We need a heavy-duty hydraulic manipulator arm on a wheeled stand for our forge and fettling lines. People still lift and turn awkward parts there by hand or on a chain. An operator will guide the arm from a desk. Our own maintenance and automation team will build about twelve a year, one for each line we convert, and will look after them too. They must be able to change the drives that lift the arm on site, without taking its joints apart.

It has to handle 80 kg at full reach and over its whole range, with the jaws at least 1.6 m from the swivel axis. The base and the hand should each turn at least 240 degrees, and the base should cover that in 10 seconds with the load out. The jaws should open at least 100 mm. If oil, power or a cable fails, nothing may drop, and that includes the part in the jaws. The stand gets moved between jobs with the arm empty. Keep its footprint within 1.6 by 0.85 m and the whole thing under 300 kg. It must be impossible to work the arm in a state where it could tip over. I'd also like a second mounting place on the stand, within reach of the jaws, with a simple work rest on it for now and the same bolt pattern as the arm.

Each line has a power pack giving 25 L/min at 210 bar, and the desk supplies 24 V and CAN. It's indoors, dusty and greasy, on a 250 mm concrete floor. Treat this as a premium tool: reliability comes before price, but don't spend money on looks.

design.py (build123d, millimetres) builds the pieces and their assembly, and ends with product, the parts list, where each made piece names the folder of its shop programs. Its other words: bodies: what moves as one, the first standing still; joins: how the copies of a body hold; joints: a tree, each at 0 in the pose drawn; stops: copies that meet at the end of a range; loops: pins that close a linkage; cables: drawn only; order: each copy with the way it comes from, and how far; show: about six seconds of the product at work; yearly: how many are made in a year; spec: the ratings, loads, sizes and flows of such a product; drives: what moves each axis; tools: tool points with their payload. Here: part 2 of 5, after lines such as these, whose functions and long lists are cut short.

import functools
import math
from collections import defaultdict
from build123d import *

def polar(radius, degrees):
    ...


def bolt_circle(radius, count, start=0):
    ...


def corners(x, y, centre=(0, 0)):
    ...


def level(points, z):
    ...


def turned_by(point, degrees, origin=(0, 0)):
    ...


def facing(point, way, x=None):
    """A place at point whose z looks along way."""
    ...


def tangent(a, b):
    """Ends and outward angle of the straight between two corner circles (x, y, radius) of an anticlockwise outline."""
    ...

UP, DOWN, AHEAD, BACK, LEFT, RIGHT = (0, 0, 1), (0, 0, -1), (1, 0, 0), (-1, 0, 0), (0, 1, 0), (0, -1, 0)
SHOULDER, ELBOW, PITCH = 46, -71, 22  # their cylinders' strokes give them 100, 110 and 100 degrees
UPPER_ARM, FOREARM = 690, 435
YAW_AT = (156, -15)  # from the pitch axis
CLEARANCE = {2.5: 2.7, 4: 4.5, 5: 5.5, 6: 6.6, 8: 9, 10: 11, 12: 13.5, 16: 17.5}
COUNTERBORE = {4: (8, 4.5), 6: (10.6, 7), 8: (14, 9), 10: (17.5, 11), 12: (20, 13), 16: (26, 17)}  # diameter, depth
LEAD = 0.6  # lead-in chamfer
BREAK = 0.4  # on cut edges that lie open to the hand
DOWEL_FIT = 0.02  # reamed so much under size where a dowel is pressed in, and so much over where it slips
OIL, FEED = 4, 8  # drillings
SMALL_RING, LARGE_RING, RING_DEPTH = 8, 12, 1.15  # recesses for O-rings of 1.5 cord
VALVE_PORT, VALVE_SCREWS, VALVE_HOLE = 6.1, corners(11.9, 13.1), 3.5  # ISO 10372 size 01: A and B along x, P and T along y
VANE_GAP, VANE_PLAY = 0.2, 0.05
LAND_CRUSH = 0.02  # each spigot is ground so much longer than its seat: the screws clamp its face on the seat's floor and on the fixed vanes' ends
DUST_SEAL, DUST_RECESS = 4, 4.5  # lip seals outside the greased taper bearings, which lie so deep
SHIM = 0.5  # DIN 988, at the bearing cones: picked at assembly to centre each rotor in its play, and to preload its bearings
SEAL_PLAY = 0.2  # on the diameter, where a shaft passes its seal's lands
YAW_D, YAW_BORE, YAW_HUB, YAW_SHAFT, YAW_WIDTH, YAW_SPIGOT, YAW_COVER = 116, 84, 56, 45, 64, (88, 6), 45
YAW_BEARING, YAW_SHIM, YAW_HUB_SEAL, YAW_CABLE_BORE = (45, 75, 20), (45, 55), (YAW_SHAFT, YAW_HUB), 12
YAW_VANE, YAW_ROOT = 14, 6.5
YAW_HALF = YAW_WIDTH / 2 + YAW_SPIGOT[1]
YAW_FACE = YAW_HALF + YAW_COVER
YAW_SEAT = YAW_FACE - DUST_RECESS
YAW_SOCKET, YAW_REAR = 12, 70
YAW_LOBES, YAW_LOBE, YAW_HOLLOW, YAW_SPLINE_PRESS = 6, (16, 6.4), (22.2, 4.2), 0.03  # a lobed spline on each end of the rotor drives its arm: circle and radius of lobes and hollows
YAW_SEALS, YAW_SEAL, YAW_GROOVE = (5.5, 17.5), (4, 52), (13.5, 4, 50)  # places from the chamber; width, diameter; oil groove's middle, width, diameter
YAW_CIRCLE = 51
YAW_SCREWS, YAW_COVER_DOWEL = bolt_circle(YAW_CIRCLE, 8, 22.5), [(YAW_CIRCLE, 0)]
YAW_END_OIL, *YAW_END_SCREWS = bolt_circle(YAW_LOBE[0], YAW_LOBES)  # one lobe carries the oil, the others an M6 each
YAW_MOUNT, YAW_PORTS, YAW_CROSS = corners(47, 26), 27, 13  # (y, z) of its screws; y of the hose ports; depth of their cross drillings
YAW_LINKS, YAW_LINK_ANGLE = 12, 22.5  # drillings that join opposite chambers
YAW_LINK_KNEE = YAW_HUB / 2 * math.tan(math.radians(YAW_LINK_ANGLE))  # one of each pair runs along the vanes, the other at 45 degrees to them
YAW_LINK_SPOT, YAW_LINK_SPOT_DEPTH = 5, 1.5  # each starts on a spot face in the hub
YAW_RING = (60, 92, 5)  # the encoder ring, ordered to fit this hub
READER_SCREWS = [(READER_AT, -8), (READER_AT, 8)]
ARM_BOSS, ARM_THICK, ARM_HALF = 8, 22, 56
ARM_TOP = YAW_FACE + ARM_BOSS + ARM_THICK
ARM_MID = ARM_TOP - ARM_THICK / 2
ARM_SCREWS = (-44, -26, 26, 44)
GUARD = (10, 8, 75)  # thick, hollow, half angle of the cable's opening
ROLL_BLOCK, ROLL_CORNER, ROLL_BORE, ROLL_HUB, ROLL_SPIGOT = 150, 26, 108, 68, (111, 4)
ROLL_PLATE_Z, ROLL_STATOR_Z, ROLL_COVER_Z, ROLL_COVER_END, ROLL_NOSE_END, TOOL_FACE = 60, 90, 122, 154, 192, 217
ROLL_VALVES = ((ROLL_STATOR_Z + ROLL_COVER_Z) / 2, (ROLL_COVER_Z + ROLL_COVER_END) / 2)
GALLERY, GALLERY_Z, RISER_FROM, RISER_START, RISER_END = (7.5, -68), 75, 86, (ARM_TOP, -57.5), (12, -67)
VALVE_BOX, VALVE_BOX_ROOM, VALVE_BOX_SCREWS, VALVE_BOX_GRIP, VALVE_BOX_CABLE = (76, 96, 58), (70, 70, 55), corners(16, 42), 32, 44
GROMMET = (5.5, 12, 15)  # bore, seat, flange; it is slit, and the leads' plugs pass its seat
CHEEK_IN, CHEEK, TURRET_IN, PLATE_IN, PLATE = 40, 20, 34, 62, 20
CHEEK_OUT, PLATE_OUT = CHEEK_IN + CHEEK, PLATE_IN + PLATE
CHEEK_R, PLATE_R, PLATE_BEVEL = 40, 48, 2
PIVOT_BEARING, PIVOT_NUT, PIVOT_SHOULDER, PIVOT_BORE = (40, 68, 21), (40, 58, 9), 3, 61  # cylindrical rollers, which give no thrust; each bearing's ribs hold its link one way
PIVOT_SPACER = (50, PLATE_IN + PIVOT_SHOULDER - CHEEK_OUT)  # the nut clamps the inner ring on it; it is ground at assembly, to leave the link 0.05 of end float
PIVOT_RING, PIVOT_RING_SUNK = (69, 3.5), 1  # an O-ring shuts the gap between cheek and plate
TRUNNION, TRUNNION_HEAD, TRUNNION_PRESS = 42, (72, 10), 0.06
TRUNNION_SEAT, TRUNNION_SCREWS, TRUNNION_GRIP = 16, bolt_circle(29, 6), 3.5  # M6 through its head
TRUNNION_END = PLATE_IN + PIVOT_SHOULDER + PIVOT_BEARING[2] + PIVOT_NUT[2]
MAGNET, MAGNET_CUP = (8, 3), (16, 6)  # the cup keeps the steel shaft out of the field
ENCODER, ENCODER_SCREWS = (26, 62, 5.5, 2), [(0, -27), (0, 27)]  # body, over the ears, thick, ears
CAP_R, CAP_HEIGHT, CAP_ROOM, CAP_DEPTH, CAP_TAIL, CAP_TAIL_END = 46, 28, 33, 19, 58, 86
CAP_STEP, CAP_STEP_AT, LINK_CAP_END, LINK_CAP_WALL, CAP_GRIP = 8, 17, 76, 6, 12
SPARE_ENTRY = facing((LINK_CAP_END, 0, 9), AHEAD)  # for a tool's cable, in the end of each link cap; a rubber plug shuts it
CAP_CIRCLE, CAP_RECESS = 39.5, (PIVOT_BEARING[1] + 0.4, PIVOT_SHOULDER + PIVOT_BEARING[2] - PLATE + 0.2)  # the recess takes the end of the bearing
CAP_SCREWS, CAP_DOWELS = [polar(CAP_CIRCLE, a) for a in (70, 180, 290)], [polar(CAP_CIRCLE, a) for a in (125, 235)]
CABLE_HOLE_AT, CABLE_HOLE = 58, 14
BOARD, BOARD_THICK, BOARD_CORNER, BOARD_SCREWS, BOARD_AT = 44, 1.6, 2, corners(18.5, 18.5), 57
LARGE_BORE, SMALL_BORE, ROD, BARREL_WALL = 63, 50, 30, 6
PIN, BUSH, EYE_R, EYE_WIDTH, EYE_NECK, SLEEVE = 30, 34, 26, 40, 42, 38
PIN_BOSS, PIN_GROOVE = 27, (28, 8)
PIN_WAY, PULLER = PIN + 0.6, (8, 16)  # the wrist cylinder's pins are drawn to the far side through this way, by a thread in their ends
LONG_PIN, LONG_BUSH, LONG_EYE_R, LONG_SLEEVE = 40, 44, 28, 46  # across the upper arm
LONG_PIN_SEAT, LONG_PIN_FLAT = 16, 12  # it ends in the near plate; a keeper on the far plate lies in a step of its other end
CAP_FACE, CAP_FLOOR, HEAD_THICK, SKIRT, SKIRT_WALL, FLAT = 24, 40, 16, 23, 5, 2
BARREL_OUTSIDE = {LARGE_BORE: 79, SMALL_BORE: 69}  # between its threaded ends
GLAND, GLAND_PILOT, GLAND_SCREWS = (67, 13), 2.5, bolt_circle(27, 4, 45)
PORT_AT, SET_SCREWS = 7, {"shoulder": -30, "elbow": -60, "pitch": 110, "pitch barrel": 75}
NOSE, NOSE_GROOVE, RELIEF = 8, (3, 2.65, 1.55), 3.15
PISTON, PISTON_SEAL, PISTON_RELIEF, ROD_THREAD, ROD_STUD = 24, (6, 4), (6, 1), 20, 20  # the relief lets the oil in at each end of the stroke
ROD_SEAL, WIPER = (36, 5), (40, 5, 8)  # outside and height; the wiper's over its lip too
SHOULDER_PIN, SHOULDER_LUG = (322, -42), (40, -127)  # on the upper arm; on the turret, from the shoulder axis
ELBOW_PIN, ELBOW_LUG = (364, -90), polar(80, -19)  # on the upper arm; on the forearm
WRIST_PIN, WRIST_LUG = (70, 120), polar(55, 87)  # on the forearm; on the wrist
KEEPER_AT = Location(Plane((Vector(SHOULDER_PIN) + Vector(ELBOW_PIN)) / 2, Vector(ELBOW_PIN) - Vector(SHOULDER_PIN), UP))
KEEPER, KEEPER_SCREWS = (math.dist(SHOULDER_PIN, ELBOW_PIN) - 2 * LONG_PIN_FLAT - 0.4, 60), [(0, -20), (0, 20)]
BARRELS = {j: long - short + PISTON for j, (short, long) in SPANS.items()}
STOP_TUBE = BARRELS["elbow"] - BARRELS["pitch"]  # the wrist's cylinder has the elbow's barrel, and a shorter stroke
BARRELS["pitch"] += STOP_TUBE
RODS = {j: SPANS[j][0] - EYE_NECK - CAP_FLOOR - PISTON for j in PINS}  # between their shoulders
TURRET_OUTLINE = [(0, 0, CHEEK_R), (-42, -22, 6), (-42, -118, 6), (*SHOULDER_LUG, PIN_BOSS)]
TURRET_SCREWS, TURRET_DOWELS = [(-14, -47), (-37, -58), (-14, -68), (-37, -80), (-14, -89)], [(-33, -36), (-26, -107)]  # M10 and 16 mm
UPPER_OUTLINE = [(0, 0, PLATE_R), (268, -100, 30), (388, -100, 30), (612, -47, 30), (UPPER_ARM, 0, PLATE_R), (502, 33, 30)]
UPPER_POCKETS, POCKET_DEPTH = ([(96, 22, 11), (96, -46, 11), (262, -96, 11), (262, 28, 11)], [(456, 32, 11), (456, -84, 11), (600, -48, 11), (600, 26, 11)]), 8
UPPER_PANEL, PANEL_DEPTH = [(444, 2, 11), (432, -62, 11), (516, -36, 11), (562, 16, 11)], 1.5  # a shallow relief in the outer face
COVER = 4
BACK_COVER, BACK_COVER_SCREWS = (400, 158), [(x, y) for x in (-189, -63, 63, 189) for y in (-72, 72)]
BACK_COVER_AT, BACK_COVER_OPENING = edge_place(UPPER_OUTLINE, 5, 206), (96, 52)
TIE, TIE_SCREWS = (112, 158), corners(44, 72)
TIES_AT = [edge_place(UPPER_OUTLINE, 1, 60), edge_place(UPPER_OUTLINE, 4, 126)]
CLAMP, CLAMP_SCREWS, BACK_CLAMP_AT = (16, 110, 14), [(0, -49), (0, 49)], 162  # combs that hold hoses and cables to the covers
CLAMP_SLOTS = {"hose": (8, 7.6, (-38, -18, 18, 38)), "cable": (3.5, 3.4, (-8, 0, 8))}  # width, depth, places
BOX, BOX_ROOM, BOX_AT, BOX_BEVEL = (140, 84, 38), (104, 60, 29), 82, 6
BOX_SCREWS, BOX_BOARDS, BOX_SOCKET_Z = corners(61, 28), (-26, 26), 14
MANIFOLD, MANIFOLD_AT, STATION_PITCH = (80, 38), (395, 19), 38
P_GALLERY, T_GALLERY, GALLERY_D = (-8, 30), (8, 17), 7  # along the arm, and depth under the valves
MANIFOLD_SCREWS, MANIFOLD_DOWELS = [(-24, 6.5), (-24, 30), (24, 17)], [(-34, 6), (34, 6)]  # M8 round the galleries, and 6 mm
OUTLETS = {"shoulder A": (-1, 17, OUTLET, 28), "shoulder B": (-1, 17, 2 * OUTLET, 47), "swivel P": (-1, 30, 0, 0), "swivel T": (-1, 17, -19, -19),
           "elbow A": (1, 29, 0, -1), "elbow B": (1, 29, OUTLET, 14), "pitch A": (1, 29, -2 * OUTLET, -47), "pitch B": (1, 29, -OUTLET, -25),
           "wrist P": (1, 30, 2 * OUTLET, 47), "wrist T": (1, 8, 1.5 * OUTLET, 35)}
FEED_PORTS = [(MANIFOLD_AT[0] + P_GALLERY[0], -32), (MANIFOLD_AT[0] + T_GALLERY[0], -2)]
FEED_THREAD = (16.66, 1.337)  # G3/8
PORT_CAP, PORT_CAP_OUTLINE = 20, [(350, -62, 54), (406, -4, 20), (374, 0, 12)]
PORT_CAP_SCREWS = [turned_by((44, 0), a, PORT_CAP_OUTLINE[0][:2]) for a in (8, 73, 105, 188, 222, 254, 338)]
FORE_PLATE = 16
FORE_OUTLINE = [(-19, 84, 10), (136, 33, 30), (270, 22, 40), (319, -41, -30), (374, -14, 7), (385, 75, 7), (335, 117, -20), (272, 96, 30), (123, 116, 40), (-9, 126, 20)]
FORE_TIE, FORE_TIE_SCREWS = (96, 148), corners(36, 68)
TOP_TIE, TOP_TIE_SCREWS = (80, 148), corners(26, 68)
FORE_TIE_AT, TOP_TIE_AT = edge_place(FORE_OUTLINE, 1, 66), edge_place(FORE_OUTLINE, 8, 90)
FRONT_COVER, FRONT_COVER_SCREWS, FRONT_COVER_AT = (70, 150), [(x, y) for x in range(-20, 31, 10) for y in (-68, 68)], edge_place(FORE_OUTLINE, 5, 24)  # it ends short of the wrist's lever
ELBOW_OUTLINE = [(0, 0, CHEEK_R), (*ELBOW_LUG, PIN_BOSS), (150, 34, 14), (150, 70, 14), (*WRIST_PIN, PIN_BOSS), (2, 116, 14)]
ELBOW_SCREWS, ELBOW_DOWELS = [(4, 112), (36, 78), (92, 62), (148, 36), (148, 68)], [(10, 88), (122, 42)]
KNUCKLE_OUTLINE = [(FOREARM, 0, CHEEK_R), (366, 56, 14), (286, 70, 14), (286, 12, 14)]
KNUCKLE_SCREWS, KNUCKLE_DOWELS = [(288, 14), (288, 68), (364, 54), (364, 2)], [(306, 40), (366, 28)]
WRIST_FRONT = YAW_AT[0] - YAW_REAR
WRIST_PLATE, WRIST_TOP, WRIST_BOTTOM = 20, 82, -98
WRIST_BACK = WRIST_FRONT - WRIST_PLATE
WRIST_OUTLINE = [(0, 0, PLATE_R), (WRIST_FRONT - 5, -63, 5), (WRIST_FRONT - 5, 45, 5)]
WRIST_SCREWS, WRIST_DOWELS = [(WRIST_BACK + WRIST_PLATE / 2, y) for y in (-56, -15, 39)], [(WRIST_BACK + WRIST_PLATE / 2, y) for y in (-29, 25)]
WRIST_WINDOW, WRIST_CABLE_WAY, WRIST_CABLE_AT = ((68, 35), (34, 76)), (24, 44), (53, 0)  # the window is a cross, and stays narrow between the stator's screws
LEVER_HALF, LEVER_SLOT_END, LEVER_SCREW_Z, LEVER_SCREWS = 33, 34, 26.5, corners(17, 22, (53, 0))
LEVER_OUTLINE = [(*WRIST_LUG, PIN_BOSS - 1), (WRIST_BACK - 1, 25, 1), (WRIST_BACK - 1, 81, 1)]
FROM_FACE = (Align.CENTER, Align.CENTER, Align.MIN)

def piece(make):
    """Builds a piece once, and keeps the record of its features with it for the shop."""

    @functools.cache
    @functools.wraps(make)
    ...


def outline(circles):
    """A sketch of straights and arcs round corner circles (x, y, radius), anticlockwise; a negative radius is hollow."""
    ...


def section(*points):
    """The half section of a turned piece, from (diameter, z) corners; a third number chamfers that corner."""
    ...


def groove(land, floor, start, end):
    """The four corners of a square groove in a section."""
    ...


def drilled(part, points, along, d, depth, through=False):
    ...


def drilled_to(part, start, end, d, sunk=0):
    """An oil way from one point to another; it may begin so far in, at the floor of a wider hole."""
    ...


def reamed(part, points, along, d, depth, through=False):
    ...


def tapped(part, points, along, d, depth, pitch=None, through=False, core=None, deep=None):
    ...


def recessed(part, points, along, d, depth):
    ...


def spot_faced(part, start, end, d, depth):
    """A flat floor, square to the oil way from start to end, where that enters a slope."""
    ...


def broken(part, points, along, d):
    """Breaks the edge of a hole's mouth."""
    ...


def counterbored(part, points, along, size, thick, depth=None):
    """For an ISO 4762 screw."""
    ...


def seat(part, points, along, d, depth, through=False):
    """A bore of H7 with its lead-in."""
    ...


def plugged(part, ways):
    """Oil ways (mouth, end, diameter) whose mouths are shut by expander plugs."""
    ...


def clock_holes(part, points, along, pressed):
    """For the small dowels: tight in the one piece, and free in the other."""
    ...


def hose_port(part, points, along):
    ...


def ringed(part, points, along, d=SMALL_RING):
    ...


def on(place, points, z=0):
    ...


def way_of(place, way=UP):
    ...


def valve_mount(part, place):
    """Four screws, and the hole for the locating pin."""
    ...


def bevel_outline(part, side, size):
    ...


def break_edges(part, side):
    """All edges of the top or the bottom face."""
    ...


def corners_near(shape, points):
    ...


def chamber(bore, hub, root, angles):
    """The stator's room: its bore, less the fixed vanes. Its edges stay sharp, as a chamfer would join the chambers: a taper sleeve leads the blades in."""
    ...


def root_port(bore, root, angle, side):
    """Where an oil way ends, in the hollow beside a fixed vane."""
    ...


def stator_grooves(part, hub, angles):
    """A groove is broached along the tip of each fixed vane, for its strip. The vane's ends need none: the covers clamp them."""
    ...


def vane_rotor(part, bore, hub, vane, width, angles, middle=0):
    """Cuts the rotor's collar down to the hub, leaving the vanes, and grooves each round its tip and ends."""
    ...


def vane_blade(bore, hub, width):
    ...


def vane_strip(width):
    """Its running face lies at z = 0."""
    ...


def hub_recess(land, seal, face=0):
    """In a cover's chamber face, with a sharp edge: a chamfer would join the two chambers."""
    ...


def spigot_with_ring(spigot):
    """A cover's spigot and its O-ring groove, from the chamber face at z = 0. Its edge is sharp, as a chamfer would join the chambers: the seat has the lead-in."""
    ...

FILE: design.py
# ---------------------------------------------------------------- pitch joints
def trunnion_seat(part, pivot, side, thick=CHEEK):
    floor = thick - TRUNNION_SEAT
    recessed(part, [(*pivot, 0)], (0, 0, side), TRUNNION_HEAD[0] + 0.5, floor)
    seat(part, [(*pivot, side * floor)], (0, 0, side), TRUNNION, TRUNNION_SEAT, True)
    tapped(part, on(Pos(*pivot), TRUNNION_SCREWS, side * floor), (0, 0, side), 6, 10)


def set_screw_hole(part, pin, angle, boss, z):
    tapped(part, [(*turned_by((boss, 0), angle, pin), z)], (*polar(-1, angle), 0), 6, boss - PIN / 2 + 1, through=True)


def pin_notch(circles, pin, side):
    """A plate's outline; on the far side its edge is notched, to let the lever's pin pass."""
    with BuildSketch() as shape:
        add(outline(circles))
        if side < 0:
            with Locations(pin):
                Circle(PIN_WAY / 2, mode=Mode.SUBTRACT)
            fillet(shape.vertices().filter_by(lambda v: abs(math.dist((v.X, v.Y), pin) - PIN_WAY / 2) < 0.01), 3)
    return shape.sketch


def turret_cheek(side):
    thick = CHEEK_OUT - TURRET_IN
    with BuildPart() as plate:
        extrude(outline(TURRET_OUTLINE), amount=side * thick, dir=UP)
        bevel_outline(plate, side, 1)
        break_edges(plate, -side)
        trunnion_seat(plate, (0, 0), side, thick)
        seat(plate, [(*SHOULDER_LUG, 0)], (0, 0, side), PIN, thick, True)
        counterbored(plate, level(TURRET_SCREWS, side * thick), (0, 0, -side), 10, thick)
        reamed(plate, level(TURRET_DOWELS, 0), (0, 0, side), 16 - DOWEL_FIT, thick, True)
        for points, d in ((TURRET_SCREWS, COUNTERBORE[10][0]), (TURRET_DOWELS, 16), ([SHOULDER_LUG], PIN)):
            broken(plate, level(points, side * thick), (0, 0, -side), d)
        set_screw_hole(plate, SHOULDER_LUG, SET_SCREWS["shoulder"], PIN_BOSS, side * (thick - CHEEK / 2))
    return plate.part


@piece
def make_turret_cheek_near():
    return turret_cheek(1)


@piece
def make_turret_cheek_far():
    return turret_cheek(-1)


def elbow_cheek(side):
    with BuildPart() as plate:
        extrude(outline(ELBOW_OUTLINE), amount=side * CHEEK, dir=UP)
        bevel_outline(plate, side, 1)
        trunnion_seat(plate, (0, 0), side)
        seat(plate, level([ELBOW_LUG, WRIST_PIN], 0), (0, 0, side), PIN, CHEEK, True)
        counterbored(plate, level(ELBOW_SCREWS, 0), (0, 0, side), 8, CHEEK, CHEEK - 10)
        reamed(plate, level(ELBOW_DOWELS, 0), (0, 0, side), 12 - DOWEL_FIT, CHEEK, True)
        set_screw_hole(plate, ELBOW_LUG, SET_SCREWS["elbow"], PIN_BOSS, side * CHEEK / 2)
        set_screw_hole(plate, WRIST_PIN, SET_SCREWS["pitch barrel"], PIN_BOSS, side * CHEEK / 2)
    return plate.part


@piece
def make_elbow_cheek_near():
    return elbow_cheek(1)


@piece
def make_elbow_cheek_far():
    return elbow_cheek(-1)


def knuckle(side):
    with BuildPart() as plate:
        extrude(pin_notch(KNUCKLE_OUTLINE, turned_by(WRIST_LUG, PITCH, (FOREARM, 0)), side), amount=side * CHEEK, dir=UP)
        bevel_outline(plate, side, 1)
        trunnion_seat(plate, (FOREARM, 0), side)
        counterbored(plate, level(KNUCKLE_SCREWS, 0), (0, 0, side), 8, CHEEK, CHEEK - 10)
        reamed(plate, level(KNUCKLE_DOWELS, 0), (0, 0, side), 12 - DOWEL_FIT, CHEEK, True)
    return plate.part


@piece
def make_knuckle_near():
    return knuckle(1)


@piece
def make_knuckle_far():
    return knuckle(-1)


@piece
def make_trunnion():
    seat_d, journal, head = TRUNNION + TRUNNION_PRESS, PIVOT_BEARING[0] - 0.02, CHEEK_OUT - TRUNNION_SEAT
    back, nut = head - TRUNNION_HEAD[1], PLATE_IN + PIVOT_SHOULDER + PIVOT_BEARING[2]
    with BuildPart() as pin:
        revolve(section((0, back), (TRUNNION_HEAD[0], back, 1), (TRUNNION_HEAD[0], head, LEAD), (seat_d, head), (seat_d, PLATE_IN + PIVOT_SHOULDER - 0.5, 0.4), (journal, PLATE_IN + PIVOT_SHOULDER - 0.5),
                        *groove(journal, journal - 2.3, nut - 1 - RELIEF, nut - 1), (journal, TRUNNION_END, 1), (0, TRUNNION_END)), Axis.Z)  # M40x1.5
        recessed(pin, [(0, 0, TRUNNION_END)], DOWN, *MAGNET_CUP)
        counterbored(pin, level(TRUNNION_SCREWS, back), UP, 6, TRUNNION_HEAD[1], TRUNNION_HEAD[1] - TRUNNION_GRIP)
    return pin.part


@piece
def make_pivot_spacer():
    (d, thick), bore = PIVOT_SPACER, TRUNNION + 0.2
    with BuildPart() as ring:
        revolve(section((bore, 0, 0.3), (d, 0, 0.3), (d, thick, 0.3), (bore, thick, 0.3)), Axis.Z)
    return ring.part


@piece
def make_magnet_cup():
    (d, high), pocket = MAGNET_CUP, MAGNET[0] + 0.1
    with BuildPart() as cup:
        revolve(section((0, -high), (d - 0.1, -high, 0.4), (d - 0.1, 0, 0.4), (0, 0)), Axis.Z)
        recessed(cup, [(0, 0, 0)], DOWN, pocket, MAGNET[1])
    return cup.part


def bearing_seats(part, pivots, side):
    """In an outer plate: the bearing from outside, the O-ring from inside, and the holes for the cap, whose tail lies at the given angle."""
    for x, tail in pivots:
        cap = Pos(x, 0, side * PLATE) * Rot(0, 0, tail)
        seat(part, [(x, 0, side * PLATE)], (0, 0, -side), PIVOT_BEARING[1], PLATE - PIVOT_SHOULDER)
        seat(part, [(x, 0, side * PIVOT_SHOULDER)], (0, 0, -side), PIVOT_BORE, PIVOT_SHOULDER, True)
        recessed(part, [(x, 0, 0)], (0, 0, side), PIVOT_RING[0] + 2 * PIVOT_RING[1], PIVOT_RING_SUNK)
        tapped(part, on(cap, CAP_SCREWS), (0, 0, -side), 4, 10)
        if side > 0:  # this cap carries the encoder
            clock_holes(part, on(cap, CAP_DOWELS), DOWN, True)


def edge_screws(part, place, screws, size, inner, side):
    """Tapped holes in a side plate's edge, for the cover at place."""
    points = [(x, y, z - side * inner) for x, y, z in on(place, screws) if z * side > 0]
    tapped(part, points, way_of(place, DOWN), size, 2 * size + 4)


def back_edge(x):
    (x0, y0), (x1, y1), _ = tangent(UPPER_OUTLINE[-1], UPPER_OUTLINE[0])
    return y0 + (y1 - y0) * (x - x0) / (x1 - x0)


FEED_WAYS = [((x, back_edge(x), PLATE / 2), (x, y - 1, PLATE / 2)) for x, y in FEED_PORTS]  # mouth and end; screw plugs M10x1 shut them


def upper_plate(side):
    with BuildPart() as plate:
        extrude(outline(UPPER_OUTLINE), amount=side * PLATE, dir=UP)
        bevel_outline(plate, side, PLATE_BEVEL)
        for pocket in UPPER_POCKETS:
            extrude(outline(pocket), amount=side * POCKET_DEPTH, dir=UP, mode=Mode.SUBTRACT)
        break_edges(plate, -side)
        extrude(Pos(0, 0, side * PLATE) * outline(UPPER_PANEL), amount=-side * PANEL_DEPTH, dir=UP, mode=Mode.SUBTRACT)
        chamfer(plate.faces().sort_by(Axis.Z)[-1 if side > 0 else 0].inner_wires()[0].edges(), BREAK)
        bearing_seats(plate, [(0, 0), (UPPER_ARM, 180)], side)
        counterbored(plate, on(Pos(*MANIFOLD_AT), MANIFOLD_SCREWS, side * PLATE), (0, 0, -side), 8, PLATE)
        broken(plate, on(Pos(*MANIFOLD_AT), MANIFOLD_SCREWS, side * PLATE), (0, 0, -side), COUNTERBORE[8][0])
        reamed(plate, on(Pos(*MANIFOLD_AT), MANIFOLD_DOWELS), (0, 0, side), 6 + DOWEL_FIT, 7)
        edge_screws(plate, BACK_COVER_AT, BACK_COVER_SCREWS, 5, PLATE_IN, side)
        for place in TIES_AT:
            edge_screws(plate, place, TIE_SCREWS, 5, PLATE_IN, side)
        if side < 0:  # the cylinder pins are drawn on this side, and no oil joint is opened for it
            seat(plate, level([SHOULDER_PIN, ELBOW_PIN], -PLATE), UP, LONG_PIN, PLATE, True)
            tapped(plate, on(KEEPER_AT, KEEPER_SCREWS, -PLATE), UP, 6, 14)
        else:  # the feed passes through this one, from the port cap to the manifold
            seat(plate, level([SHOULDER_PIN, ELBOW_PIN], 0), UP, LONG_PIN, LONG_PIN_SEAT)
            drilled(plate, level([(CABLE_HOLE_AT, 0), (UPPER_ARM - CABLE_HOLE_AT, 0)], PLATE), DOWN, CABLE_HOLE, PLATE, True)
            tapped(plate, level(PORT_CAP_SCREWS, PLATE), DOWN, 6, 14)
            drilled(plate, level(FEED_PORTS, PLATE), DOWN, FEED, PLATE / 2 + 2)
            drilled(plate, [(MANIFOLD_AT[0] + x, MANIFOLD_AT[1] + y, 0) for x, y in (P_GALLERY, T_GALLERY)], UP, GALLERY_D, PLATE / 2 + 1)
            ringed(plate, [(MANIFOLD_AT[0] + x, MANIFOLD_AT[1] + y, 0) for x, y in (P_GALLERY, T_GALLERY)], UP, LARGE_RING)
            for mouth, end in FEED_WAYS:
                tapped(plate, [mouth], RIGHT, 10, 11, pitch=1)
                drilled_to(plate, mouth, end, FEED, 13)
    return plate.part


@piece
def make_upper_plate_near():
    return upper_plate(1)


@piece
def make_upper_plate_far():
    return upper_plate(-1)


def forearm_plate(side):
    with BuildPart() as plate:
        extrude(outline(FORE_OUTLINE), amount=side * FORE_PLATE, dir=UP)
        bevel_outline(plate, side, PLATE_BEVEL)
        break_edges(plate, -side)
        tapped(plate, level(ELBOW_SCREWS + KNUCKLE_SCREWS, 0), (0, 0, side), 8, 10.5)
        reamed(plate, level(ELBOW_DOWELS + KNUCKLE_DOWELS, 0), (0, 0, side), 12 + DOWEL_FIT, 10)
        edge_screws(plate, FORE_TIE_AT, FORE_TIE_SCREWS, 5, CHEEK_OUT, side)
        edge_screws(plate, TOP_TIE_AT, TOP_TIE_SCREWS, 5, CHEEK_OUT, side)
        edge_screws(plate, FRONT_COVER_AT, FRONT_COVER_SCREWS, 4, CHEEK_OUT, side)
        if side < 0:  # the wrist cylinder's rear pin passes here
            seat(plate, [(*WRIST_PIN, -FORE_PLATE)], UP, PIN_WAY, FORE_PLATE, True)
    return plate.part


@piece
def make_forearm_plate_near():
    return forearm_plate(1)


@piece
def make_forearm_plate_far():
    return forearm_plate(-1)


def link_cover(size, screws, d):
    """A flat plate that ties a link's two sides together."""
    with BuildPart() as cover:
        with BuildSketch():
            RectangleRounded(*size, 4)
            with Locations(*screws):
                Circle(CLEARANCE[d] / 2, mode=Mode.SUBTRACT)
        extrude(amount=COVER)
    return cover.part


@piece
def make_back_cover():
    with BuildPart() as cover:
        add(link_cover(BACK_COVER, BACK_COVER_SCREWS, 5))
        with BuildSketch(Plane((BOX_AT, 0, 0))):  # under the junction box
            RectangleRounded(*BACK_COVER_OPENING, 6)
            with Locations(*BOX_SCREWS, *[(BACK_CLAMP_AT - BOX_AT, y) for _, y in CLAMP_SCREWS]):
                Circle(CLEARANCE[5] / 2)
        extrude(amount=COVER, mode=Mode.SUBTRACT)
        break_edges(cover, 1)
        break_edges(cover, -1)
    return cover.part


@piece
def make_upper_tie():
    return link_cover(TIE, TIE_SCREWS, 5)


@piece
def make_forearm_tie():
    return link_cover(TOP_TIE, TOP_TIE_SCREWS, 5)


@piece
def make_upper_hose_cover():
    return link_cover(TIE, TIE_SCREWS + CLAMP_SCREWS, 5)


@piece
def make_forearm_hose_cover():
    return link_cover(FORE_TIE, FORE_TIE_SCREWS + CLAMP_SCREWS, 5)


@piece
def make_pin_keeper():
    return link_cover(KEEPER, KEEPER_SCREWS, 6)


@piece
def make_hose_clamp():
    with BuildPart() as comb:
        with BuildSketch():
            RectangleRounded(*CLAMP[:2], 2)
        extrude(amount=-CLAMP[2])
        for width, depth, places in CLAMP_SLOTS.values():
            with Locations(*[(0, y) for y in places]):
                Box(CLAMP[0], width, 2 * depth, mode=Mode.SUBTRACT)
        tapped(comb, level(CLAMP_SCREWS, 0), DOWN, 5, CLAMP[2], through=True)
    return comb.part


@piece
def make_front_cover():
    return link_cover(FRONT_COVER, FRONT_COVER_SCREWS, 4)


def cap_outline(radius, tail, end, corner, hollow):
    with BuildSketch() as shape:
        Circle(radius)
        Rectangle(end, tail, align=(Align.MIN, Align.CENTER))
        fillet(corners_near(shape, [(end, -tail / 2), (end, tail / 2)]), corner)
        neck = math.sqrt(radius**2 - tail**2 / 4)
        fillet(corners_near(shape, [(neck, -tail / 2), (neck, tail / 2)]), hollow)
    return shape.sketch


def board_relief(x, z):
    """A cross-shaped hollow under a board, which then lies on its four corners only."""
    with BuildSketch(Plane.XY.offset(z)) as relief:
        with Locations((x, 0)):
            RectangleRounded(BOARD + 2, 29, 3.5)
            RectangleRounded(29, BOARD + 2, 3.5)
    return relief.sketch


@piece
def make_link_cap():
    low = CAP_HEIGHT - CAP_STEP
    with BuildPart() as cap:
        extrude(cap_outline(CAP_R, CAP_TAIL, LINK_CAP_END, 12, 14), amount=CAP_HEIGHT)
        with BuildSketch(Plane.XZ):  # the tail lies a step lower
            Polygon((CAP_STEP_AT, CAP_HEIGHT), (CAP_STEP_AT + CAP_STEP, low), (LINK_CAP_END + 1, low), (LINK_CAP_END + 1, CAP_HEIGHT), align=None)
        extrude(amount=CAP_R + 1, both=True, mode=Mode.SUBTRACT)
        extrude(cap_outline(CAP_ROOM, CAP_TAIL - 16, LINK_CAP_END - LINK_CAP_WALL, 8.5, 4), amount=low - 3, mode=Mode.SUBTRACT)
        with BuildSketch():
            SlotOverall(ENCODER[1] + 3, ENCODER[0] + 2, rotation=90)
        extrude(amount=CAP_DEPTH, mode=Mode.SUBTRACT)
        counterbored(cap, level(CAP_SCREWS, CAP_HEIGHT), DOWN, 4, CAP_HEIGHT, CAP_HEIGHT - CAP_GRIP)
        recessed(cap, [(0, 0, 0)], UP, *CAP_RECESS)
        clock_holes(cap, level(CAP_DOWELS, 0), UP, False)
        tapped(cap, level(ENCODER_SCREWS, CAP_DEPTH), UP, 3, 5.5)
        drilled(cap, [SPARE_ENTRY.position], BACK, GROMMET[1], LINK_CAP_WALL, True)
    return cap.part


@piece
def make_wrist_cap():
    with BuildPart() as cap:
        extrude(cap_outline(CAP_R, CAP_TAIL, CAP_TAIL_END, 6, 14), amount=CAP_HEIGHT)
        bevel_outline(cap, 1, 3)
        extrude(cap_outline(CAP_ROOM, CAP_TAIL - 8, CAP_TAIL_END - 4, 4.5, 4), amount=CAP_DEPTH, mode=Mode.SUBTRACT)
        extrude(board_relief(BOARD_AT, CAP_DEPTH), amount=1, mode=Mode.SUBTRACT)
        counterbored(cap, level(CAP_SCREWS, CAP_HEIGHT), DOWN, 4, CAP_HEIGHT, CAP_HEIGHT - CAP_GRIP)
        recessed(cap, [(0, 0, 0)], UP, *CAP_RECESS)
        clock_holes(cap, level(CAP_DOWELS, 0), UP, False)
        tapped(cap, level(ENCODER_SCREWS, CAP_DEPTH), UP, 3, 5.5)
        tapped(cap, on(Pos(BOARD_AT, 0, CAP_DEPTH), BOARD_SCREWS), UP, 2.5, 5.5)
    return cap.part


@piece
def make_junction_box():
    with BuildPart() as box:
        with BuildSketch():
            RectangleRounded(*BOX[:2], 12)
        extrude(amount=BOX[2])
        bevel_outline(box, 1, BOX_BEVEL)
        with BuildSketch():
            RectangleRounded(*BOX_ROOM[:2], 6.5)
        extrude(amount=BOX_ROOM[2], mode=Mode.SUBTRACT)
        for x in BOX_BOARDS:
            extrude(board_relief(x, BOX_ROOM[2]), amount=1, mode=Mode.SUBTRACT)
        tapped(box, [p for x in BOX_BOARDS for p in on(Pos(x, 0, BOX_ROOM[2]), BOARD_SCREWS)], UP, 2.5, 5.5)
        tapped(box, level(BOX_SCREWS, 0), UP, 5, 14)
        tapped(box, [(BOX[0] / 2, 0, BOX_SOCKET_Z)], BACK, 16, (BOX[0] - BOX_ROOM[0]) / 2, pitch=1.5, through=True)  # M12 panel socket
    return box.part


@piece
def make_axis_board():
    with BuildPart() as board:
        with BuildSketch():
            RectangleRounded(BOARD, BOARD, BOARD_CORNER)
            with Locations(*BOARD_SCREWS):
                Circle(CLEARANCE[2.5] / 2, mode=Mode.SUBTRACT)
        extrude(amount=BOARD_THICK)
    return board.part


STATIONS_AT = [facing((0, 0, z), RIGHT, UP) for z in (STATION_PITCH, 0, -STATION_PITCH)]  # shoulder, elbow, pitch
MANIFOLD_WAYS = [((x, y, -PLATE_IN), (x, y, 1), GALLERY_D) for x, y in (P_GALLERY, T_GALLERY)]

@piece
def make_manifold():
    long, thick = MANIFOLD
    with BuildPart() as block:
        with BuildSketch(Plane.XZ):
            RectangleRounded(long, 2 * PLATE_IN, 2)
        extrude(amount=-thick)
        for x, y in (P_GALLERY, T_GALLERY):
            drilled(block, [(x, y, PLATE_IN)], DOWN, GALLERY_D, PLATE_IN + 1)
            drilled(block, [(math.copysign(VALVE_PORT, x), 0, place.position.Z) for place in STATIONS_AT], LEFT, VALVE_HOLE, y)
        plugged(block, MANIFOLD_WAYS)
        for name, (end, y, z, knee) in OUTLETS.items():
            port, (x, depth) = Vector(end * long / 2, y, z), {"P": P_GALLERY, "T": T_GALLERY}.get(name[-1], (0, y))
            hose_port(block, [port], (-end, 0, 0))
            slant = Vector(0, depth - y, knee - z)  # a slanted drilling starts off the port's middle, and so clears its thread
            drilled_to(block, port - 0.15 * slant, (x - 0.5 * end, depth, knee), OIL + (slant.length < 3), HOSE_STUD)
            if x == 0:  # up to the valve's A or B
                station = STATION_PITCH * round(knee / STATION_PITCH)
                drilled_to(block, (0, 0, station + math.copysign(VALVE_PORT, knee - station)), (0, y + 0.5, knee), VALVE_HOLE)
        for place in STATIONS_AT:
            valve_mount(block, place)
        for side in (1, -1):
            tapped(block, level(MANIFOLD_SCREWS, side * PLATE_IN), (0, 0, -side), 8, 16)
            reamed(block, level(MANIFOLD_DOWELS, side * PLATE_IN), (0, 0, -side), 6 - DOWEL_FIT, 10.5)
    return block.part


@piece
def make_port_cap():
    with BuildPart() as cap:
        extrude(outline(PORT_CAP_OUTLINE), amount=PORT_CAP, dir=UP)
        bevel_outline(cap, 1, PLATE_BEVEL)
        counterbored(cap, level(PORT_CAP_SCREWS, PORT_CAP), DOWN, 6, PORT_CAP)
        tapped(cap, level(FEED_PORTS, PORT_CAP), DOWN, FEED_THREAD[0], 11, pitch=FEED_THREAD[1], core=15)
        drilled(cap, level(FEED_PORTS, 0), UP, FEED, 7, True)
        ringed(cap, level(FEED_PORTS, 0), UP, LARGE_RING)
    return cap.part


# ---------------------------------------------------------------- cylinders: their axis is z, their pins lie along x, their ports look along y
def tube_d(bore):
    return bore + 2 * BARREL_WALL


def head_d(bore):
    return tube_d(bore) + 2 * SKIRT_WALL


def barrel(bore, length):
    d, nose, (ring_at, ring, deep) = tube_d(bore), bore + 8 - 0.06, NOSE_GROOVE
    end = [(bore, 0, 1), (nose, 0, LEAD), *groove(nose, bore + 8 - 2 * deep, ring_at, ring_at + ring), (nose, NOSE + 1), (d, NOSE + 1, 1),
           *groove(d, d - 2.3, SKIRT + 1, SKIRT + 1 + RELIEF)[:3], (BARREL_OUTSIDE[bore], SKIRT + 1 + RELIEF, 1)]  # fine thread of 1.5
    with BuildPart() as tube:
        revolve(section(*end, *[(p[0], length - p[1], *p[2:]) for p in end[::-1]]), Axis.Z)
    return tube.part


@piece
def make_shoulder_barrel():
    return barrel(LARGE_BORE, BARRELS["shoulder"])


@piece
def make_barrel():
    return barrel(SMALL_BORE, BARRELS["elbow"])


def skirt(bore, floor, way):
    """The inside of a cap or head, from its mouth to its floor: thread, relief, and the bore for the barrel's nose."""
    d = tube_d(bore)
    return (d, floor + way * SKIRT, 1), (d, floor + way * (NOSE + RELIEF)), (d + 0.6, floor + way * (NOSE + RELIEF)), (d + 0.6, floor + way * NOSE), (bore + 8, floor + way * NOSE, LEAD), (bore + 8, floor)


def port_flat(bore):
    with Locations((0, head_d(bore) / 2 - FLAT, 0)):
        Box(head_d(bore), 2 * FLAT, 200, align=(Align.CENTER, Align.MIN, Align.CENTER), mode=Mode.SUBTRACT)


def cylinder_port(part, bore, z, floor):
    """A hose port on the flat, and its way to the chamber."""
    top, reach = head_d(bore) / 2 - FLAT, bore / 2 - 3
    hose_port(part, [(0, top, z)], RIGHT)
    drilled(part, [(0, top, z)], RIGHT, OIL, top - reach + 1)
    drilled(part, [(0, reach, floor)], (0, 0, z - floor), OIL, abs(z - floor) + 1)


def rear_cap(bore, bush, eye):
    d, lug = head_d(bore), math.ceil(math.hypot(2 * eye, EYE_WIDTH))
    with BuildPart() as cap:
        revolve(section((0, -eye - 1), (lug, -eye - 1), (lug, CAP_FACE), (d, CAP_FACE, 1), (d, CAP_FLOOR + SKIRT, 1), *skirt(bore, CAP_FLOOR, 1), (0, CAP_FLOOR)), Axis.Z)
        with BuildSketch(Plane.YZ) as waste:  # the eye is cut from the turned stub
            with Locations((0, CAP_FACE)):
                Rectangle(d, 2 * eye + 2, align=(Align.CENTER, Align.MAX))
            Circle(eye, mode=Mode.SUBTRACT)
            Rectangle(2 * eye, CAP_FACE, align=(Align.CENTER, Align.MIN), mode=Mode.SUBTRACT)
            fillet(corners_near(waste, [(-eye, CAP_FACE), (eye, CAP_FACE)]), 6.2)
        extrude(amount=d, both=True, mode=Mode.SUBTRACT)
        with Locations(*[(s * (EYE_WIDTH + d) / 2, 0, CAP_FACE) for s in (-1, 1)]):
            Box(d, d, d, align=(Align.CENTER, Align.CENTER, Align.MAX), mode=Mode.SUBTRACT)
        port_flat(bore)
        seat(cap, [(EYE_WIDTH / 2, 0, 0)], BACK, bush, EYE_WIDTH, True)
        cylinder_port(cap, bore, CAP_FLOOR - PORT_AT, CAP_FLOOR)
    return cap.part


@piece
def make_shoulder_cylinder_cap():
    return rear_cap(LARGE_BORE, LONG_BUSH, LONG_EYE_R)


@piece
def make_elbow_cylinder_cap():
    return rear_cap(SMALL_BORE, LONG_BUSH, LONG_EYE_R)


@piece
def make_cylinder_cap():
    return rear_cap(SMALL_BORE, BUSH, EYE_R)


def cylinder_head(bore):
    """It is torqued hard against the barrel's end. Its flat and port are cut after a trial fit, at the mark that lines them up with the cap's."""
    d, land, floor = head_d(bore), ROD + 2 * SEAL_PLAY, HEAD_THICK - GLAND_PILOT - ROD_SEAL[1] - 0.5
    with BuildPart() as head:
        revolve(section((land, 0, LEAD), *skirt(bore, 0, -1)[::-1], (d, -SKIRT, 1), (d, HEAD_THICK, 1), (ROD_SEAL[0], HEAD_THICK, LEAD), (ROD_SEAL[0], floor), (land, floor)), Axis.Z)
        port_flat(bore)
        cylinder_port(head, bore, PORT_AT, 0)
        tapped(head, level(GLAND_SCREWS, HEAD_THICK), DOWN, 4, 9)
    return head.part


@piece
def make_shoulder_cylinder_head():
    return cylinder_head(LARGE_BORE)


@piece
def make_cylinder_head():
    return cylinder_head(SMALL_BORE)


def gland():
    """It guides the rod, backs its seal, and carries the wiper."""
    (d, thick), pilot = GLAND, ROD_SEAL[0] - 0.05
    with BuildPart() as ring:
        revolve(section((ROD, -GLAND_PILOT, 0.3), (pilot, -GLAND_PILOT, 0.3), (pilot, 0), (d, 0, LEAD), (d, thick, 1), (WIPER[0], thick, LEAD), (WIPER[0], thick - WIPER[1]), (ROD, thick - WIPER[1], 0.3)), Axis.Z)
        counterbored(ring, level(GLAND_SCREWS, thick), DOWN, 4, thick)
    return ring.part


@piece
def make_gland():
    return gland()


@piece
def make_wrist_gland():
    return gland()


def piston(bore):
    d, (seal, deep), boss, step = bore - 0.12, PISTON_SEAL, bore - 2 * PISTON_RELIEF[0], PISTON_RELIEF[1]
    with BuildPart() as disc:
        revolve(section((ROD_THREAD, 0, 1), (boss, 0), (boss, step), (d, step, 1), *groove(d, bore - 2 * deep, (PISTON - seal) / 2, (PISTON + seal) / 2),
                        (d, PISTON - step, 1), (boss, PISTON - step), (boss, PISTON), (ROD_THREAD, PISTON, 1)), Axis.Z)  # M20x1.5
        drilled(disc, level(bolt_circle(15, 2), 0), UP, 5, 5)  # for the pin spanner
    return disc.part


@piece
def make_shoulder_piston():
    return piston(LARGE_BORE)


@piece
def make_piston():
    return piston(SMALL_BORE)


@piece
def make_stop_tube():
    with BuildPart() as tube:
        revolve(section((ROD + 0.1, 0, LEAD), (SLEEVE, 0, LEAD), (SLEEVE, STOP_TUBE, LEAD), (ROD + 0.1, STOP_TUBE, LEAD)), Axis.Z)
    return tube.part


def rod(length):
    d, root = ROD - 0.06, ROD_THREAD - 2.3
    with BuildPart() as bar:
        revolve(section((0, 1 - PISTON), (ROD_THREAD, 1 - PISTON, 1.2), (ROD_THREAD, -RELIEF), (root, -RELIEF), (root, 0), (d, 0, 1), (d, length, 1), (root, length), (root, length + RELIEF),
                        (ROD_THREAD, length + RELIEF), (ROD_THREAD, length + ROD_STUD, 1.2), (0, length + ROD_STUD)), Axis.Z)  # M20x1.5
    return bar.part


@piece
def make_shoulder_rod():
    return rod(RODS["shoulder"])


@piece
def make_elbow_rod():
    return rod(RODS["elbow"])


@piece
def make_wrist_rod():
    return rod(RODS["pitch"])


@piece
def make_rod_eye():
    with BuildPart() as eye:
        extrude(outline([(0, 0, EYE_R), (2 - EYE_NECK, 15, 2), (2 - EYE_NECK, -15, 2)]), amount=EYE_WIDTH / 2, both=True)
        seat(eye, [(0, 0, EYE_WIDTH / 2)], DOWN, BUSH, EYE_WIDTH, True)
        tapped(eye, [(-EYE_NECK, 0, 0)], AHEAD, ROD_THREAD, EYE_NECK - 13, pitch=1.5, through=True)
    return eye.part


def cylinder_pin(length, *set_screws):
    d, (floor, wide) = PIN - 0.03, PIN_GROOVE
    notch = [p for z in set_screws for p in groove(d, floor, z - wide / 2, z + wide / 2)]
    with BuildPart() as pin:
        revolve(section((0, -length / 2), (d, -length / 2, 1.2), *notch, (d, length / 2, 1.2), (0, length / 2)), Axis.Z)
        tapped(pin, [(0, 0, -length / 2)], UP, *PULLER)
    return pin.part


@piece
def make_long_pin():
    d, far, near = LONG_PIN - 0.03, -PLATE_OUT - COVER, PLATE_IN + LONG_PIN_SEAT - 0.2
    with BuildPart() as pin:
        revolve(section((0, far), (d, far, 1.2), (d, near, 1.2), (0, near)), Axis.Z)
        with Locations((LONG_PIN_FLAT, 0, 0.2 - PLATE_OUT)):  # the keeper's step
            Box(d, d, 2 * COVER, align=(Align.MIN, Align.CENTER, Align.MAX), mode=Mode.SUBTRACT)
        tapped(pin, [(0, 0, far)], UP, *PULLER)
    return pin.part


@piece
def make_short_pin():
    return cylinder_pin(2 * CHEEK_OUT - 0.4, -CHEEK_IN - CHEEK / 2, CHEEK_IN + CHEEK / 2)


@piece
def make_lever_pin():
    return cylinder_pin(2 * LEVER_HALF - 0.4, LEVER_SCREW_Z)


def sleeve(inner, pin=PIN, d=SLEEVE):
    length = inner - EYE_WIDTH / 2 - 0.3
    with BuildPart() as tube:
        revolve(section((pin + 0.2, 0, LEAD), (d, 0, LEAD), (d, length, LEAD), (pin + 0.2, length, LEAD)), Axis.Z)
    return tube.part


@piece
def make_long_sleeve():
    return sleeve(PLATE_IN, LONG_PIN, LONG_SLEEVE)


@piece
def make_turret_sleeve():
    return sleeve(TURRET_IN)


@piece
def make_short_sleeve():
    return sleeve(CHEEK_IN)


# ---------------------------------------------------------------- wrist
def wrist_cheek(side):
    with BuildPart() as plate:
        extrude(pin_notch(WRIST_OUTLINE, WRIST_LUG, side), amount=side * PLATE, dir=UP)
        bevel_outline(plate, side, 1)
        if side > 0:  # for the cables, under the cap
            with BuildSketch(Plane((*WRIST_CABLE_AT, 0))):
                RectangleRounded(*WRIST_CABLE_WAY, 6.5)
            extrude(amount=PLATE, mode=Mode.SUBTRACT)
        bearing_seats(plate, [(0, 0)], side)
        counterbored(plate, level(WRIST_SCREWS, side * PLATE), (0, 0, -side), 8, PLATE)
        reamed(plate, level(WRIST_DOWELS, side * PLATE), (0, 0, -side), 8 - DOWEL_FIT, PLATE, True)
    return plate.part


@piece
def make_wrist_cheek_near():
    return wrist_cheek(1)


@piece
def make_wrist_cheek_far():
    return wrist_cheek(-1)


@piece
def make_wrist_plate():
    with BuildPart() as plate:
        with BuildSketch(Plane.YZ.offset(WRIST_BACK)) as face:
            with Locations(((WRIST_TOP + WRIST_BOTTOM) / 2, 0)):
                RectangleRounded(WRIST_TOP - WRIST_BOTTOM, 2 * PLATE_IN, 14)
            with Locations((YAW_AT[1], 0)):  # the yaw valve reaches through the upright, its hoses through the arms
                for size in WRIST_WINDOW:
                    RectangleRounded(*size, 6.5, mode=Mode.SUBTRACT)
            fillet(corners_near(face, corners(WRIST_WINDOW[1][0] / 2, WRIST_WINDOW[0][1] / 2, (YAW_AT[1], 0))), 5)
        extrude(amount=WRIST_PLATE)
        drilled(plate, [(WRIST_BACK, YAW_AT[1] + z, y) for y, z in YAW_MOUNT], AHEAD, CLEARANCE[10], WRIST_PLATE, True)
        counterbored(plate, [(WRIST_FRONT, y, z) for y, z in LEVER_SCREWS], BACK, 10, WRIST_PLATE)
        for side in (1, -1):
            tapped(plate, level(WRIST_SCREWS, side * PLATE_IN), (0, 0, -side), 8, 17)
            reamed(plate, level(WRIST_DOWELS, side * PLATE_IN), (0, 0, -side), 8 + DOWEL_FIT, 14)
    return plate.part


@piece
def make_wrist_lever():
    with BuildPart() as lever:
        extrude(outline(LEVER_OUTLINE), amount=LEVER_HALF, both=True)
        with Locations((LEVER_SLOT_END, WRIST_LUG[1])):
            Box(80, 80, EYE_WIDTH + 0.6, align=(Align.MAX, Align.CENTER, Align.CENTER), mode=Mode.SUBTRACT)
        seat(lever, [(*WRIST_LUG, LEVER_HALF)], DOWN, PIN, 2 * LEVER_HALF, True)
        tapped(lever, [(WRIST_BACK, y, z) for y, z in LEVER_SCREWS], BACK, 10, 19)
        set_screw_hole(lever, WRIST_LUG, SET_SCREWS["pitch"], PIN_BOSS - 1, LEVER_SCREW_Z)
    return lever.part


YAW_VALVE = facing((-YAW_REAR, 0, 0), BACK, RIGHT)
YAW_STATOR_WAYS = [((YAW_CROSS - YAW_REAR, s * YAW_D / 2, s * (VALVE_PORT + 1.5)), (YAW_CROSS - YAW_REAR, -s, s * (VALVE_PORT + 1.5)), OIL + 2) for s in (1, -1)]
YAW_COVER_WAYS = [((-YAW_D / 2, 0, YAW_GROOVE[0]), (1 - YAW_GROOVE[2] / 2, 0, YAW_GROOVE[0]), 3.3)]


@piece
def make_yaw_stator():
    r = YAW_D / 2
    with BuildPart() as stator:
        with BuildSketch() as block:
            Circle(r)
            Rectangle(YAW_REAR, YAW_D, align=(Align.MAX, Align.CENTER))
            chamfer(corners_near(block, [(-YAW_REAR, -r), (-YAW_REAR, r)]), 1)
            add(chamber(YAW_BORE, YAW_HUB, YAW_ROOT, [0, 180]), mode=Mode.SUBTRACT)
        extrude(amount=YAW_HALF, both=True)
        bevel_outline(stator, 1, BREAK)
        bevel_outline(stator, -1, BREAK)
        for side in (1, -1):  # supply goes up, return goes down
            seat(stator, [(0, 0, side * YAW_HALF)], (0, 0, -side), *YAW_SPIGOT)
            tapped(stator, level(YAW_SCREWS, side * YAW_HALF), (0, 0, -side), 6, 14)
            clock_holes(stator, level(YAW_COVER_DOWEL, side * YAW_HALF), (0, 0, -side), True)
            drilled(stator, [(-YAW_CIRCLE, 0, side * YAW_HALF)], (0, 0, -side), OIL, YAW_HALF - VALVE_PORT + 0.5)
            ringed(stator, [(-YAW_CIRCLE, 0, side * YAW_HALF)], (0, 0, -side))
            drilled(stator, [(-YAW_REAR, 0, side * VALVE_PORT)], AHEAD, VALVE_HOLE, YAW_REAR - YAW_CIRCLE + 1)
            hose_port(stator, [(-YAW_REAR, side * YAW_PORTS, side * VALVE_PORT)], AHEAD)
            drilled_to(stator, (-YAW_REAR, side * VALVE_PORT, 0), (*root_port(YAW_BORE, YAW_ROOT, 180, -side), 0), VALVE_HOLE)  # A and B
        plugged(stator, YAW_STATOR_WAYS)
        stator_grooves(stator, YAW_HUB, [0, 180])
        valve_mount(stator, YAW_VALVE)
        tapped(stator, [(-YAW_REAR, y, z) for y, z in YAW_MOUNT], AHEAD, 10, 18)
    return stator.part


@piece
def make_yaw_cover():
    top, land, (seal, seal_d), (oil_at, oil, oil_d) = YAW_SPIGOT[1] + YAW_COVER, YAW_SHAFT + SEAL_PLAY, YAW_SEAL, YAW_GROOVE
    shoulder = top - DUST_RECESS - YAW_BEARING[2]
    with BuildPart() as cover:
        revolve(section(*hub_recess(land, YAW_HUB_SEAL), *spigot_with_ring(YAW_SPIGOT), (YAW_D, YAW_SPIGOT[1] + LAND_CRUSH, LEAD), (YAW_D, top, 1.5), (YAW_BEARING[1], top, LEAD), (YAW_BEARING[1], shoulder), (66, shoulder), (66, shoulder - 2),
                        (land, shoulder - 2, LEAD), *groove(land, seal_d, YAW_SEALS[1] + seal, YAW_SEALS[1]), *groove(land, oil_d, oil_at + oil / 2, oil_at - oil / 2), *groove(land, seal_d, YAW_SEALS[0] + seal, YAW_SEALS[0])), Axis.Z)
        counterbored(cover, level(YAW_SCREWS, top), DOWN, 6, YAW_COVER)
        tapped(cover, level(READER_SCREWS, top), DOWN, 3, 7.5)
        clock_holes(cover, level(YAW_COVER_DOWEL, YAW_SPIGOT[1]), UP, False)
        drilled(cover, [(-YAW_CIRCLE, 0, YAW_SPIGOT[1])], UP, OIL, oil_at - YAW_SPIGOT[1] + 1)
        plugged(cover, YAW_COVER_WAYS)
    return cover.part


def yaw_spline(less=0):
    """Lobes and hollows in turn; the socket's is so much smaller across."""
    kinds = (YAW_LOBE, (YAW_HOLLOW[0], -YAW_HOLLOW[1]))
    return outline([(*polar(kinds[k % 2][0], 180 * k / YAW_LOBES), kinds[k % 2][1] - less / 2) for k in range(2 * YAW_LOBES)])


@piece
def make_yaw_rotor():
    shaft, half, tip, end = YAW_SHAFT - 0.02, YAW_WIDTH / 2 - VANE_PLAY, YAW_BORE - 2 * VANE_GAP, YAW_FACE + YAW_SOCKET
    oil_z = YAW_WIDTH / 2 + YAW_GROOVE[0]
    with BuildPart() as rotor:
        revolve(section((YAW_CABLE_BORE, -end), (shaft, -end), (shaft, -half), (tip, -half), (tip, half), (shaft, half), (shaft, end), (YAW_CABLE_BORE, end)), Axis.Z)
        vane_rotor(rotor, YAW_BORE, YAW_HUB, YAW_VANE, YAW_WIDTH, [90, 270])
        for side in (1, -1):
            with BuildSketch(Plane.XY.offset(side * end)) as waste:
                Circle(YAW_SHAFT)
                add(yaw_spline(), mode=Mode.SUBTRACT)
            extrude(waste.sketch, amount=side * (YAW_SEAT - end), mode=Mode.SUBTRACT)
            bevel_outline(rotor, side, LEAD)
        for side in (1, -1):
            tapped(rotor, level(YAW_END_SCREWS, side * end), (0, 0, -side), 6, 16)
            drilled(rotor, [(*YAW_END_OIL, side * end)], (0, 0, -side), OIL + 1, end - oil_z)
            drilled(rotor, [(shaft / 2, 0, side * oil_z)], BACK, OIL, shaft / 2 - YAW_END_OIL[0] + 1)
            for angle in (90, 270):  # two drillings meet beside the cable bore, and join opposite chambers
                knee = (*polar(YAW_LINK_KNEE, side * YAW_LINK_ANGLE), side * YAW_LINKS)
                mouth = (*polar(YAW_HUB / 2, angle + side * YAW_LINK_ANGLE), side * YAW_LINKS)
                spot_faced(rotor, mouth, knee, YAW_LINK_SPOT, YAW_LINK_SPOT_DEPTH)
                drilled_to(rotor, mouth, knee, OIL, YAW_LINK_SPOT_DEPTH)
    return rotor.part


@piece
def make_yaw_blade():
    return vane_blade(YAW_BORE, YAW_HUB, YAW_WIDTH)


@piece
def make_yaw_strip():
    return vane_strip(YAW_WIDTH)


@piece
def make_yaw_arm():
    low, floor, boss = YAW_FACE + ARM_BOSS, YAW_FACE + YAW_SOCKET, YAW_SEAT + SHIM
    with BuildPart() as arm:
        with Locations((0, 0, low)):
            add(extrude(outline([(0, 0, PLATE_R), (ROLL_PLATE_Z - 2, 2 - ARM_HALF, 2), (ROLL_PLATE_Z - 2, ARM_HALF - 2, 2)]), amount=ARM_THICK, dir=UP, mode=Mode.PRIVATE))
        with Locations((0, 0, boss)):  # it carries the encoder ring, and the dust seal runs on it
            Cylinder(YAW_RING[0] / 2 - 0.03, low - boss, align=FROM_FACE)
        extrude(Pos(0, 0, boss) * yaw_spline(YAW_SPLINE_PRESS), amount=floor - boss, dir=UP, mode=Mode.SUBTRACT)
        chamfer(arm.faces().sort_by(Axis.Z)[0].edges(), LEAD)
        drilled(arm, [(0, 0, ARM_TOP)], DOWN, YAW_CABLE_BORE, ARM_TOP - floor, True)
        counterbored(arm, level(YAW_END_SCREWS, ARM_TOP), DOWN, 6, ARM_TOP - floor)
        drilled(arm, [(*YAW_END_OIL, floor)], UP, OIL, ARM_MID - floor + 1)
        ringed(arm, [(*YAW_END_OIL, floor)], UP)
        drilled(arm, [(ROLL_PLATE_Z, 0, ARM_MID)], BACK, OIL + 1, ROLL_PLATE_Z - YAW_END_OIL[0] + 1)
        tapped(arm, [(ROLL_PLATE_Z, y, ARM_MID) for y in ARM_SCREWS], BACK, 8, 18)
        tapped(arm, level(CAP_SCREWS, ARM_TOP), DOWN, 4, 10)
    return arm.part


@piece
def make_cable_guard():
    thick, hollow, half = GUARD
    with BuildPart() as guard:
        Cylinder(CAP_R, thick, align=FROM_FACE)
        bevel_outline(guard, 1, 1)
        with BuildSketch():  # open to the rear, where the bus cable sweeps
            Circle(16)
            Polygon((0, 0), polar(2 * CAP_R, 180 - half), (-2 * CAP_R, 0), polar(2 * CAP_R, 180 + half), align=None)
        extrude(amount=hollow, mode=Mode.SUBTRACT)
        counterbored(guard, level(CAP_SCREWS[::2], thick), DOWN, 4, thick)
    return guard.part


# ---------------------------------------------------------------- roll unit
ROLL_VALVE = facing((0, -ROLL_BLOCK / 2, ROLL_VALVES[0]), RIGHT, DOWN)
GRIP_VALVE = facing((0, -ROLL_BLOCK / 2, ROLL_VALVES[1]), RIGHT, DOWN)
ROLL_BOX = facing((0, -ROLL_BLOCK / 2, ROLL_COVER_Z - 2), RIGHT, DOWN)
GALLERIES = [(-GALLERY[0], GALLERY[1]), GALLERY]  # return, supply
ROLL_PLATE_WAYS = [way for s in (1, -1) for way in (  # from each yaw arm inward, across to the far edge, and slanting along it, clear of the second one's plug
    ((s * ARM_TOP, 0, GALLERY_Z), (s * (RISER_FROM - 1), 0, GALLERY_Z), OIL + 2),
    ((s * RISER_FROM, -ROLL_BLOCK / 2, GALLERY_Z), (s * RISER_FROM, 2, GALLERY_Z), 7),
    ((s * RISER_START[0], RISER_START[1], GALLERY_Z), (s * RISER_END[0], RISER_END[1], GALLERY_Z), 9))]


def roll_valve_face(part, place, z):
    """P and T lie across the block, and reach down to the galleries."""
    drilled(part, on(place, [(0, -VALVE_PORT), (0, VALVE_PORT)]), LEFT, VALVE_HOLE, ROLL_BLOCK / 2 + GALLERY[1] + 0.5)
    valve_mount(part, place)
    tapped(part, [p for p in on(ROLL_BOX, VALVE_BOX_SCREWS) if abs(p[2] - z) < 3], LEFT, 4, 10)
